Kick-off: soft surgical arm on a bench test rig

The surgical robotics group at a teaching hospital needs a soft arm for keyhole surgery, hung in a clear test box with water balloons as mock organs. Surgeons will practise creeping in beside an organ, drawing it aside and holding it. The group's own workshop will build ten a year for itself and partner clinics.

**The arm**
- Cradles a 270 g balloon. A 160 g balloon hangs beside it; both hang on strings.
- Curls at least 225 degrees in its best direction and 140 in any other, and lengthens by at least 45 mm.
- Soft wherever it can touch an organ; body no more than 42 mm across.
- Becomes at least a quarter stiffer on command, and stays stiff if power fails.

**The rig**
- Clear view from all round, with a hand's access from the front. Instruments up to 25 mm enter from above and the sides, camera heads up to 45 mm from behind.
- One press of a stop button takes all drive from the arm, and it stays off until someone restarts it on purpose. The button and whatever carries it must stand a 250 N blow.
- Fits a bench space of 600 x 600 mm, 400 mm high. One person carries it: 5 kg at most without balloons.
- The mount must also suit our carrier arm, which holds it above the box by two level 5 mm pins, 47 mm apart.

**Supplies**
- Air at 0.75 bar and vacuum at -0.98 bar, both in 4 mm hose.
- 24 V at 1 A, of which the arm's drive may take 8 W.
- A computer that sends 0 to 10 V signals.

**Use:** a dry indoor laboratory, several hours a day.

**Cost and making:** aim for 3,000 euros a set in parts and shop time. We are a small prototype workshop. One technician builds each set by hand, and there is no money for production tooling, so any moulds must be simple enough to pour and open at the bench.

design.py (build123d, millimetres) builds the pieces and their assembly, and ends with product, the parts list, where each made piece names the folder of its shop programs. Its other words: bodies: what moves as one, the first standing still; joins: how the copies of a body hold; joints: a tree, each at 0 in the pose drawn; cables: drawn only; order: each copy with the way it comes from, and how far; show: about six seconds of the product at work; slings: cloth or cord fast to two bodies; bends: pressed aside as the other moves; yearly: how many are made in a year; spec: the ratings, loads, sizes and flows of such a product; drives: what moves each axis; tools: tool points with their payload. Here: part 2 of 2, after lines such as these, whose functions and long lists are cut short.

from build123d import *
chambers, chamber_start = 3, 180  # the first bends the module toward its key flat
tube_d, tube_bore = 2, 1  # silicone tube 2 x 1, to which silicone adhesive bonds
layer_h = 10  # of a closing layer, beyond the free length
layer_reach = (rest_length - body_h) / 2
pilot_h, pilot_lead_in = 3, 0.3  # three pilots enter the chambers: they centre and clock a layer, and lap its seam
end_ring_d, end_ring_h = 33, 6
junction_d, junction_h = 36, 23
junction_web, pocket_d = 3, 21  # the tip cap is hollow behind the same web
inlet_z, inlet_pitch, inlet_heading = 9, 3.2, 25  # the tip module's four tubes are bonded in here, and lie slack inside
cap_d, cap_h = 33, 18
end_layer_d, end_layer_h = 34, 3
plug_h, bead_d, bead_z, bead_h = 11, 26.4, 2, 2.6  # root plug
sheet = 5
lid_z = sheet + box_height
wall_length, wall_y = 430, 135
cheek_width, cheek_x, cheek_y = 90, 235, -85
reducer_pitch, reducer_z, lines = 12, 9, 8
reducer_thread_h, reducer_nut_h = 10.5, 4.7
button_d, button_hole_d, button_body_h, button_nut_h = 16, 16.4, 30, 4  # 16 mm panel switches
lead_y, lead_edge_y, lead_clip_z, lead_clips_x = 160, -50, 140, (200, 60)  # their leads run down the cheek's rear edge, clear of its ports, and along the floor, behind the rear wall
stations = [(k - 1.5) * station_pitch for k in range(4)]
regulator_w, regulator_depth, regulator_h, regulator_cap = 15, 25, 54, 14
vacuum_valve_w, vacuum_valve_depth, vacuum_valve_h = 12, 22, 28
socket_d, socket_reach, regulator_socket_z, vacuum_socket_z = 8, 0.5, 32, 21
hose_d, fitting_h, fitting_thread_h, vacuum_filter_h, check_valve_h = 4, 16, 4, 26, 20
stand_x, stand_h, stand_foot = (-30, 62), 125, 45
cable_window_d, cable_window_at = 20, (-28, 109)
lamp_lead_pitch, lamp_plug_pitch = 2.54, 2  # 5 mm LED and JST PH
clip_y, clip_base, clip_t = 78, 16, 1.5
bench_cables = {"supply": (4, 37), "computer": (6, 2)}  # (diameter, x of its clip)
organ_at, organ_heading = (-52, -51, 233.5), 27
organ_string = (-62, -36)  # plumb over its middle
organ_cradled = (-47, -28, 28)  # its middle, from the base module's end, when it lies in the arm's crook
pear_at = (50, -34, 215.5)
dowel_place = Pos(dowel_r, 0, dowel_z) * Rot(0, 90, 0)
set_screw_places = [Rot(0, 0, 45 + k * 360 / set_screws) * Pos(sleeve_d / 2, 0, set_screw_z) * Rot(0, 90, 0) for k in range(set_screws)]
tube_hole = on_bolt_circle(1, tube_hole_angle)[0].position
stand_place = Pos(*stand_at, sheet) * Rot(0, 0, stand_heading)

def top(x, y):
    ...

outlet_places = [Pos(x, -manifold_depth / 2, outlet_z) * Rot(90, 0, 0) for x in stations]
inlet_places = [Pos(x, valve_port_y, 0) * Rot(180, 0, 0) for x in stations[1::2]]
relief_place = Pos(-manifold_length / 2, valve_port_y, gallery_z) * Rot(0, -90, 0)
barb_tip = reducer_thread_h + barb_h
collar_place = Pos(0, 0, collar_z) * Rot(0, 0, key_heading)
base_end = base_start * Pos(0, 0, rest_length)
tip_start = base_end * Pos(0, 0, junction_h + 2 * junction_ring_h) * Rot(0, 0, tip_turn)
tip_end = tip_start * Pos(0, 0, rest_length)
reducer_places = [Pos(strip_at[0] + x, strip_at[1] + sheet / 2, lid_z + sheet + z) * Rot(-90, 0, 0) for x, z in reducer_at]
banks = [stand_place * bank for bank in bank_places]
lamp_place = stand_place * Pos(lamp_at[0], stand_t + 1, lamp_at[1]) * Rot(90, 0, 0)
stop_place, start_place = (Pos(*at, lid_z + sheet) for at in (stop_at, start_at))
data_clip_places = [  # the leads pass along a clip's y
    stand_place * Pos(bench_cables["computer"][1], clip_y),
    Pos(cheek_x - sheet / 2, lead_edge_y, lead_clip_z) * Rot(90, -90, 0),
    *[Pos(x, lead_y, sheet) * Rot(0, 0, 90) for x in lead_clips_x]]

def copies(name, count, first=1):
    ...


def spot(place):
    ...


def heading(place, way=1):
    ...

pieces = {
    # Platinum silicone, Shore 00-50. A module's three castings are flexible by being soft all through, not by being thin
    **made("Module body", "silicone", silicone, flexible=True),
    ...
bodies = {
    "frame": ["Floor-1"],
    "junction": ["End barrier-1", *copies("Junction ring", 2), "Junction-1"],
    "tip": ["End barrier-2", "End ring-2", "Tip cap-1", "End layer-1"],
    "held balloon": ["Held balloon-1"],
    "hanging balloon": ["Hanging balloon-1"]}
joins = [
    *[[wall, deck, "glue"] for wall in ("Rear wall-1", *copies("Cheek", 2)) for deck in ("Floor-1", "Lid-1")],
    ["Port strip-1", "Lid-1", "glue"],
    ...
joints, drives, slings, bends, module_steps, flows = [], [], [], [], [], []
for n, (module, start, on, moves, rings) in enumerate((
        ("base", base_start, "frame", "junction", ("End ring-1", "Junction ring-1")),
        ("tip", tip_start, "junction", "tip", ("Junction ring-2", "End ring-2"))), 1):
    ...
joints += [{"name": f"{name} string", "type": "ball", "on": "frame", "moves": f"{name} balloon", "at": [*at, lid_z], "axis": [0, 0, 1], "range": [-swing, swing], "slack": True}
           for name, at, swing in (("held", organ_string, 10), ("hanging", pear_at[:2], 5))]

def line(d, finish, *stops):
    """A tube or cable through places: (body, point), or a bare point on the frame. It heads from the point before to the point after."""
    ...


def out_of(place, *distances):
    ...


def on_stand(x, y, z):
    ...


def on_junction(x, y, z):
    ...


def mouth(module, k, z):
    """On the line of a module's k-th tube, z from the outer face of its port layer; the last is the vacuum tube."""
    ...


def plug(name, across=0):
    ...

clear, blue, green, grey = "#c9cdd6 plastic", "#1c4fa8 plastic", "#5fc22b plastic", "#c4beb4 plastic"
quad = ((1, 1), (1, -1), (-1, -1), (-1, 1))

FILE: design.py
# Supply: 24 V, 1 A from a bench supply into J1; fuse F1 and diode D1; the stop button on J2; then relay K1, which the start button on J13 pulls in and which holds itself.
#   A stop or a power cut drops K1: the chambers vent, the sacs jam, and nothing moves again until start is pressed.
# Switched 24 V, 0.35 A: six regulators on J4 to J9 (42 mA each, 0 to 10 V set point, pressure signal back), two vacuum valves on J10 and J11
#   (42 mA each, switched by Q1 and Q2, with diodes D2 and D3), K1's coil (8 mA, with D4), the lamp on J3 (5 mA through R1).
#   The computer's data box plugs into J12; R6 and R7 tell it when the rail is off, and it then clears its set points.
# Plugs, one kind for each kind of lead: supply JST VH 2-way, stop XH 3-way, start PH 3-way, lamp PH 2-way, vacuum valves XH 2-way, regulators XH 4-way; the buttons take the outer pins
# Air: 0.75 bar, with each bank's relief valve at 0.9 > regulator, 0.65 bar at full scale > blue hose > reducer > 2 mm tube > chamber. Regulators 1 to 3 work the base module, 4 to 6 the tip module.
# Vacuum: -0.98 bar > check valve > vacuum valve > filter > green hose > reducer > 2 mm tube > jamming sac, which is the module's brake.
#   The valve's coil vents the sac, so the brake is on without power, and the check valve holds it if the pump stops. The manual override lets the arm go limp and straight.
cables = [
    line(0.6, "black plastic", (*organ_string, lid_z + sheet), (*organ_string, lid_z), ("held balloon", (*organ_at[:2], organ_at[2] + 6))),
    line(0.6, "black plastic", (*pear_at[:2], lid_z + sheet), ("hanging balloon", (*pear_at[:2], pear_at[2] + 5)))]
for k, (i, j) in enumerate(quad):
    # The base module's tubes go down the stem
    x, y, _ = mouth(0, k, 0)
    depth = layer_h + layer_reach + pilot_h if k < chambers else 0
    cables += [line(tube_d, clear, *out_of(reducer_places[k], -reducer_thread_h, -barb_tip - 5), (x, y + 52, 300), (x, y + 22, 328), (x, y, 312), (x, y, 296),
                    mouth(0, k, -plug_h - 2), mouth(0, k, depth))]
    # The tip module's slide through the lid's bush from a loop that gives them 80 mm, hang beside the base module and enter the back of the junction
    x, y, across = tube_hole.X + 1.1 * i, tube_hole.Y + 1.1 * j, (0.5, -1.5, 1.5, -0.5)[k] * inlet_pitch
    cables += [line(tube_d, clear, *out_of(reducer_places[k + 4], -reducer_thread_h, -barb_tip - 5), (x + 4 + 2 * i, 70 + j, 272), (x + i, 58 + 2 * j, 306 + 2 * j),
                    (x - 1, y + 29, 320 + 2 * j), (x - 2, y + 10, 296), (x, y, lid_z + sheet + 6), (x, y, lid_z - sheet - 3),
                    (x + i, y + 1, 212), on_junction(junction_d / 2 + 13, across, -14), on_junction(junction_d / 2 + 9, across, inlet_z - 3),
                    on_junction(junction_d / 2, across, inlet_z), on_junction(pocket_d / 2 - 1, across, inlet_z),
                    ("junction", mouth(1, k, -0.5)), ("junction", mouth(1, k, depth)))]
for k in range(chambers):
    s = (hose_d + 0.5) * k
    cables += [
        line(hose_d, blue, *out_of(banks[0] * outlet_places[k], 8, fitting_h + 6), (-52, 163 + s, 50 + 2.5 * s),  # all hoses rise between the rear wall's middle column of ports and the port to its left
             *[(-48, 152 + s, z) for z in (100, 155, 208)], (-42, 168 + s, 258), *out_of(reducer_places[k], fitting_h + 12, 8)),
        line(hose_d, blue, *out_of(banks[1] * outlet_places[k], 8, fitting_h + 6), (-26 + 2 * s, 205 + 2 * s, 98 + s), (-31, 170 + s, 102 + s), *[(-32, 153 + s, z) for z in (130 + s, 170, 208)], (-27, 157 + s, 243),
             *out_of(reducer_places[k + 4], fitting_h + 10, 8))]
cables += [
    line(hose_d, green, *out_of(banks[0] * outlet_places[-1], vacuum_filter_h - 8, vacuum_filter_h + 5), (-41, 172, 97),
         *[(-40, 151, z) for z in (130, 170, 208)], (-35, 154, 256), *out_of(reducer_places[3], fitting_h + 12, 8)),
    line(hose_d, green, *out_of(banks[1] * outlet_places[-1], vacuum_filter_h - 8, vacuum_filter_h + 5), (12, 232, 97), (-6, 202, 98), (-28, 168, 99),
         *[(-32, 148, z) for z in (128, 170, 208)], (-29, 153, 243), *out_of(reducer_places[7], fitting_h + 10, 8))]
for k, (bank, place, over) in enumerate(((banks[0], inlet_places[0], (15, -20, 14)), (banks[0], inlet_places[1], (20, -36, 36)),
                                         (banks[1], inlet_places[0], (36, -20, 30)), (banks[1], inlet_places[1], (60, -18, 32)))):
    x = stand_x[1] + (18, 28, 13, 23)[k]  # air and vacuum from the bench, round the stand's edge
    cables += [line(hose_d, (blue, "black plastic")[k % 2], *out_of(bank * place, 12, check_valve_h + 4), on_stand(*over), on_stand(x - 4, -10, 12), on_stand(x, 30, 4), on_stand(x, 80, 3), on_stand(x, 125, -3), on_stand(x, 145, -3))]
for k, name in enumerate([*[f"regulator {n}" for n in range(1, 7)], "vacuum 1", "vacuum 2"]):
    bank, station, depth, z = (banks[k // 3], k % 3, regulator_depth, regulator_socket_z) if k < 6 else (banks[k - 6], 3, vacuum_valve_depth, vacuum_socket_z)
    socket = bank * top(stations[station], 0) * Pos(0, -depth / 2 - socket_reach, z) * Rot(90, 0, 0)
    x, z, _ = Vector(*cable_window_at) + Vector(5, 0).rotate(Axis.Z, 45 * k)
    for d, s in ((3, 0),) if k < 6 else ((1.4, -0.75), (1.4, 0.75)):  # four cores in one jacket to a regulator, two leads to a vacuum valve
        cables += [line(d, grey, *out_of(socket * Pos(s, 0), 0, 8), on_stand(x + s + (-22 if bank is banks[0] else 22), -67, z), on_stand(x + s, -44, z + 2), on_stand(x + s, -6, z),
                        on_stand(x + s, 12, z), on_stand(x + s + 8, 44, z - 22), *plug(name, -1.7 * s))]
cables += [
    *[line(1.2, grey, *out_of(lamp_place * Pos(s, 0), -3, -12), on_stand(-30, 40 - s, 88), on_stand(36, 50 - s, 56), *plug("lamp", -s * lamp_plug_pitch / lamp_lead_pitch))
      for s in (-lamp_lead_pitch / 2, lamp_lead_pitch / 2)],
    *[line(d, "black rubber", on_stand(x, clip_y + 125, d / 2 - sheet), on_stand(x, clip_y + 110, d / 2 - sheet), on_stand(x, clip_y + 70, d / 2 + 1),
           *[on_stand(x, clip_y + way * clip_base / 2, clip_t + d / 2 + 0.5) for way in (1, -1)], *plug(name)) for name, (d, x) in bench_cables.items()]]
for name, place, s, over in (("stop", stop_place, 1.5, [(221, cheek_y, 175)]), ("start", start_place, -1.5, [])):  # two cores in one jacket; the stop button's pass between the cheek's upper two ports
    cheek_clip, *floor_clips = ([spot(clip * Pos(s, way * clip_base / 2, clip_t + 3.5)) for way in (1, -1)] for clip in data_clip_places[1:])
    x = cheek_clip[0][0]
    cables += [line(3, "black rubber", *out_of(place, -button_body_h, -button_body_h - 10), *over, *cheek_clip, (x, lead_edge_y - s, 40), *[(x + s, y, sheet + 2) for y in (lead_edge_y + 25, lead_edge_y + 50, wall_y - 25, wall_y)],
                    *floor_clips[0][::-1], *floor_clips[1][::-1], (20, lead_y + 8 + s, sheet + 3), *[(2 + s, y, sheet + 2) for y in (200, 240, 300)],
                    on_stand(98 + s, 10, 6), on_stand(84, 44 + s, 24), on_stand(62, 48 + s, 36), *plug(name))]

stand_front, stand_rear, above, below = list(stand_place.y_axis.direction * -1), list(stand_place.y_axis.direction), [0, 0, 1], [0, 0, -1]
order = [
    *module_steps,
    {"group": "collar", "steps": [
        {"put": ["Collar-1"]},
        {"put": ["Dowel-1"], "from": heading(collar_place * dowel_place), "travel": 15}]},
    {"group": "arm", "steps": [
        {"put": ["@base module"]},
        {"put": ["Root plug-1"], "from": above, "travel": 10},
        {"put": ["Junction-1"], "from": heading(base_end), "travel": 10},
        {"put": ["@tip module"], "from": heading(tip_start), "travel": 10},
        {"put": ["Tip cap-1"], "from": heading(tip_end), "travel": 10},
        {"put": ["End layer-1"], "from": heading(tip_end), "travel": 10},
        {"put": ["@collar"], "from": above, "travel": 20}]},
    *[{"group": f"bank {n + 1}", "steps": [
        {"put": [f"Manifold-{n + 1}"]},
        {"put": copies("Push-in fitting", 3, 4 * n + 1) + [f"Vacuum filter-{n + 1}"], "from": stand_front, "travel": 10},
        {"put": [f"Push-in fitting-{4 * n + 4}", f"Check valve-{n + 1}"], "from": heading(bank, -1), "travel": 10},
        {"put": [f"Relief valve-{n + 1}"], "from": heading(bank * relief_place), "travel": 10},
        {"put": copies("Regulator", 3, 3 * n + 1) + [f"Vacuum valve-{n + 1}"], "from": heading(bank), "travel": 10},
        {"put": copies("Valve screw", 8, 8 * n + 1), "from": heading(bank), "travel": 14}]} for n, bank in enumerate(banks)],
    {"group": "valve block", "steps": [
        {"put": ["Valve stand-1"]},
        {"put": copies("Standoff", 4), "from": stand_front, "travel": 15},
        {"put": ["Lamp-1", "Grommet-1"], "from": stand_rear, "travel": 15},
        {"put": ["Floor-1"], "from": below, "travel": 10},
        {"put": copies("Floor screw", 2), "from": below, "travel": 15},
        {"put": [*copies("Floor nut", 2), "Supply cable clip-1", "Data cable clip-1", *copies("Data cable clip", 2, 3)], "from": above, "travel": 10},
        {"put": ["@bank 1"], "from": stand_front, "travel": 60},
        {"put": ["@bank 2"], "from": stand_front, "travel": 60},
        {"put": copies("Manifold screw", 4), "from": stand_rear, "travel": 15},
        {"put": ["Board-1"], "from": stand_rear, "travel": 20},
        {"put": copies("Board screw", 4), "from": stand_rear, "travel": 15}]},
    {"put": ["@valve block"]},
    {"put": ["Rear wall-1", *copies("Cheek", 2)], "from": above, "travel": 10},
    {"put": ["Data cable clip-2"], "from": [-1, 0, 0], "travel": 10},
    {"group": "top", "steps": [
        {"put": ["Lid-1"]},
        {"put": ["Port strip-1"], "from": above, "travel": 10},
        {"put": copies("Reducer", lines), "from": [0, 1, 0], "travel": 20},
        {"put": copies("Reducer nut", lines), "from": [0, -1, 0], "travel": 15},
        {"put": ["Flange-1"], "from": below, "travel": 10},
        {"put": copies("Washer", 4), "from": below, "travel": 10},
        {"put": copies("Flange screw", 4), "from": below, "travel": 20},
        {"put": copies("Washer", 4, 5), "from": above, "travel": 10},
        {"put": copies("Flange nut", 4), "from": above, "travel": 10},
        {"put": ["Tube bush-1", "Stop button-1", "Start button-1"], "from": above, "travel": 40},
        {"put": copies("Stop nut", 2), "from": below, "travel": 35},
        {"put": ["@arm"], "from": below, "travel": 75},
        {"put": ["Ring nut-1"], "from": above, "travel": 65}]},
    {"put": ["@top"], "from": above, "travel": 200},
    {"put": ["Upper support-1"], "from": above, "travel": 30},
    *[{"put": [f"Set screw-{k}"], "from": heading(place), "travel": 10} for k, place in enumerate(set_screw_places, 1)],
    {"put": ["Hanging balloon-1", "Held balloon-1"], "from": [0, -1, 0], "travel": 150}]

product = {
    "name": "Two-module soft surgical arm in its test box",
    "yearly": 10,
    "pieces": pieces,
    "bodies": bodies,
    "joins": joins,
    "joints": joints,
    "drives": drives,
    "slings": slings,
    "bends": bends,
    # The curled arm cradles the 270 g balloon between junction and tip cap. Its whole weight is counted at its middle, on the junction;
    "tools": [{"on": "Junction-1", "at": spot(base_end * Pos(*organ_cradled)), "payload_kg": 0.27},
              {"on": "End layer-1", "at": spot(tip_end * Pos(0, 0, end_ring_h + cap_h + end_layer_h)), "payload_kg": 0}],
    "cables": cables,
    "order": order,
    "show": [
        {"move": {"base stretch": 25, "tip stretch": 12, "base sway": -15, "tip sway": -25}, "seconds": 1.2},
        {"move": {"base sway": 15, "tip sway": 25}, "seconds": 0.9},
        {"move": {"base stretch": 30, "base bend": -50, "base sway": 0, "tip bend": 70, "tip sway": 0}, "seconds": 1.2},
        {"move": {"base stretch": 22, "base bend": -55, "tip bend": 93}, "seconds": 0.8},
        {"move": {"base stretch": 20, "base sway": 6, "tip bend": 85, "held string.tilt": 6}, "seconds": 0.7},
        {"move": {"base stretch": 24, "base bend": -48, "base sway": 0, "tip bend": 70, "held string.tilt": 0}, "seconds": 0.6},
        {"move": {"base stretch": 0, "base bend": 0, "tip stretch": 0, "tip bend": 0}, "seconds": 1.3}],
    "spec": {"grams": 4000,  # an estimate: the arm with its mount, box and valve block
             "loads": [{"on": "Stop button-1", "newtons": 250, "way": below, "at": spot(stop_place * Pos(0, 0, 20))}],
             "volts": 24, "watts": 8, "flows": flows},
}
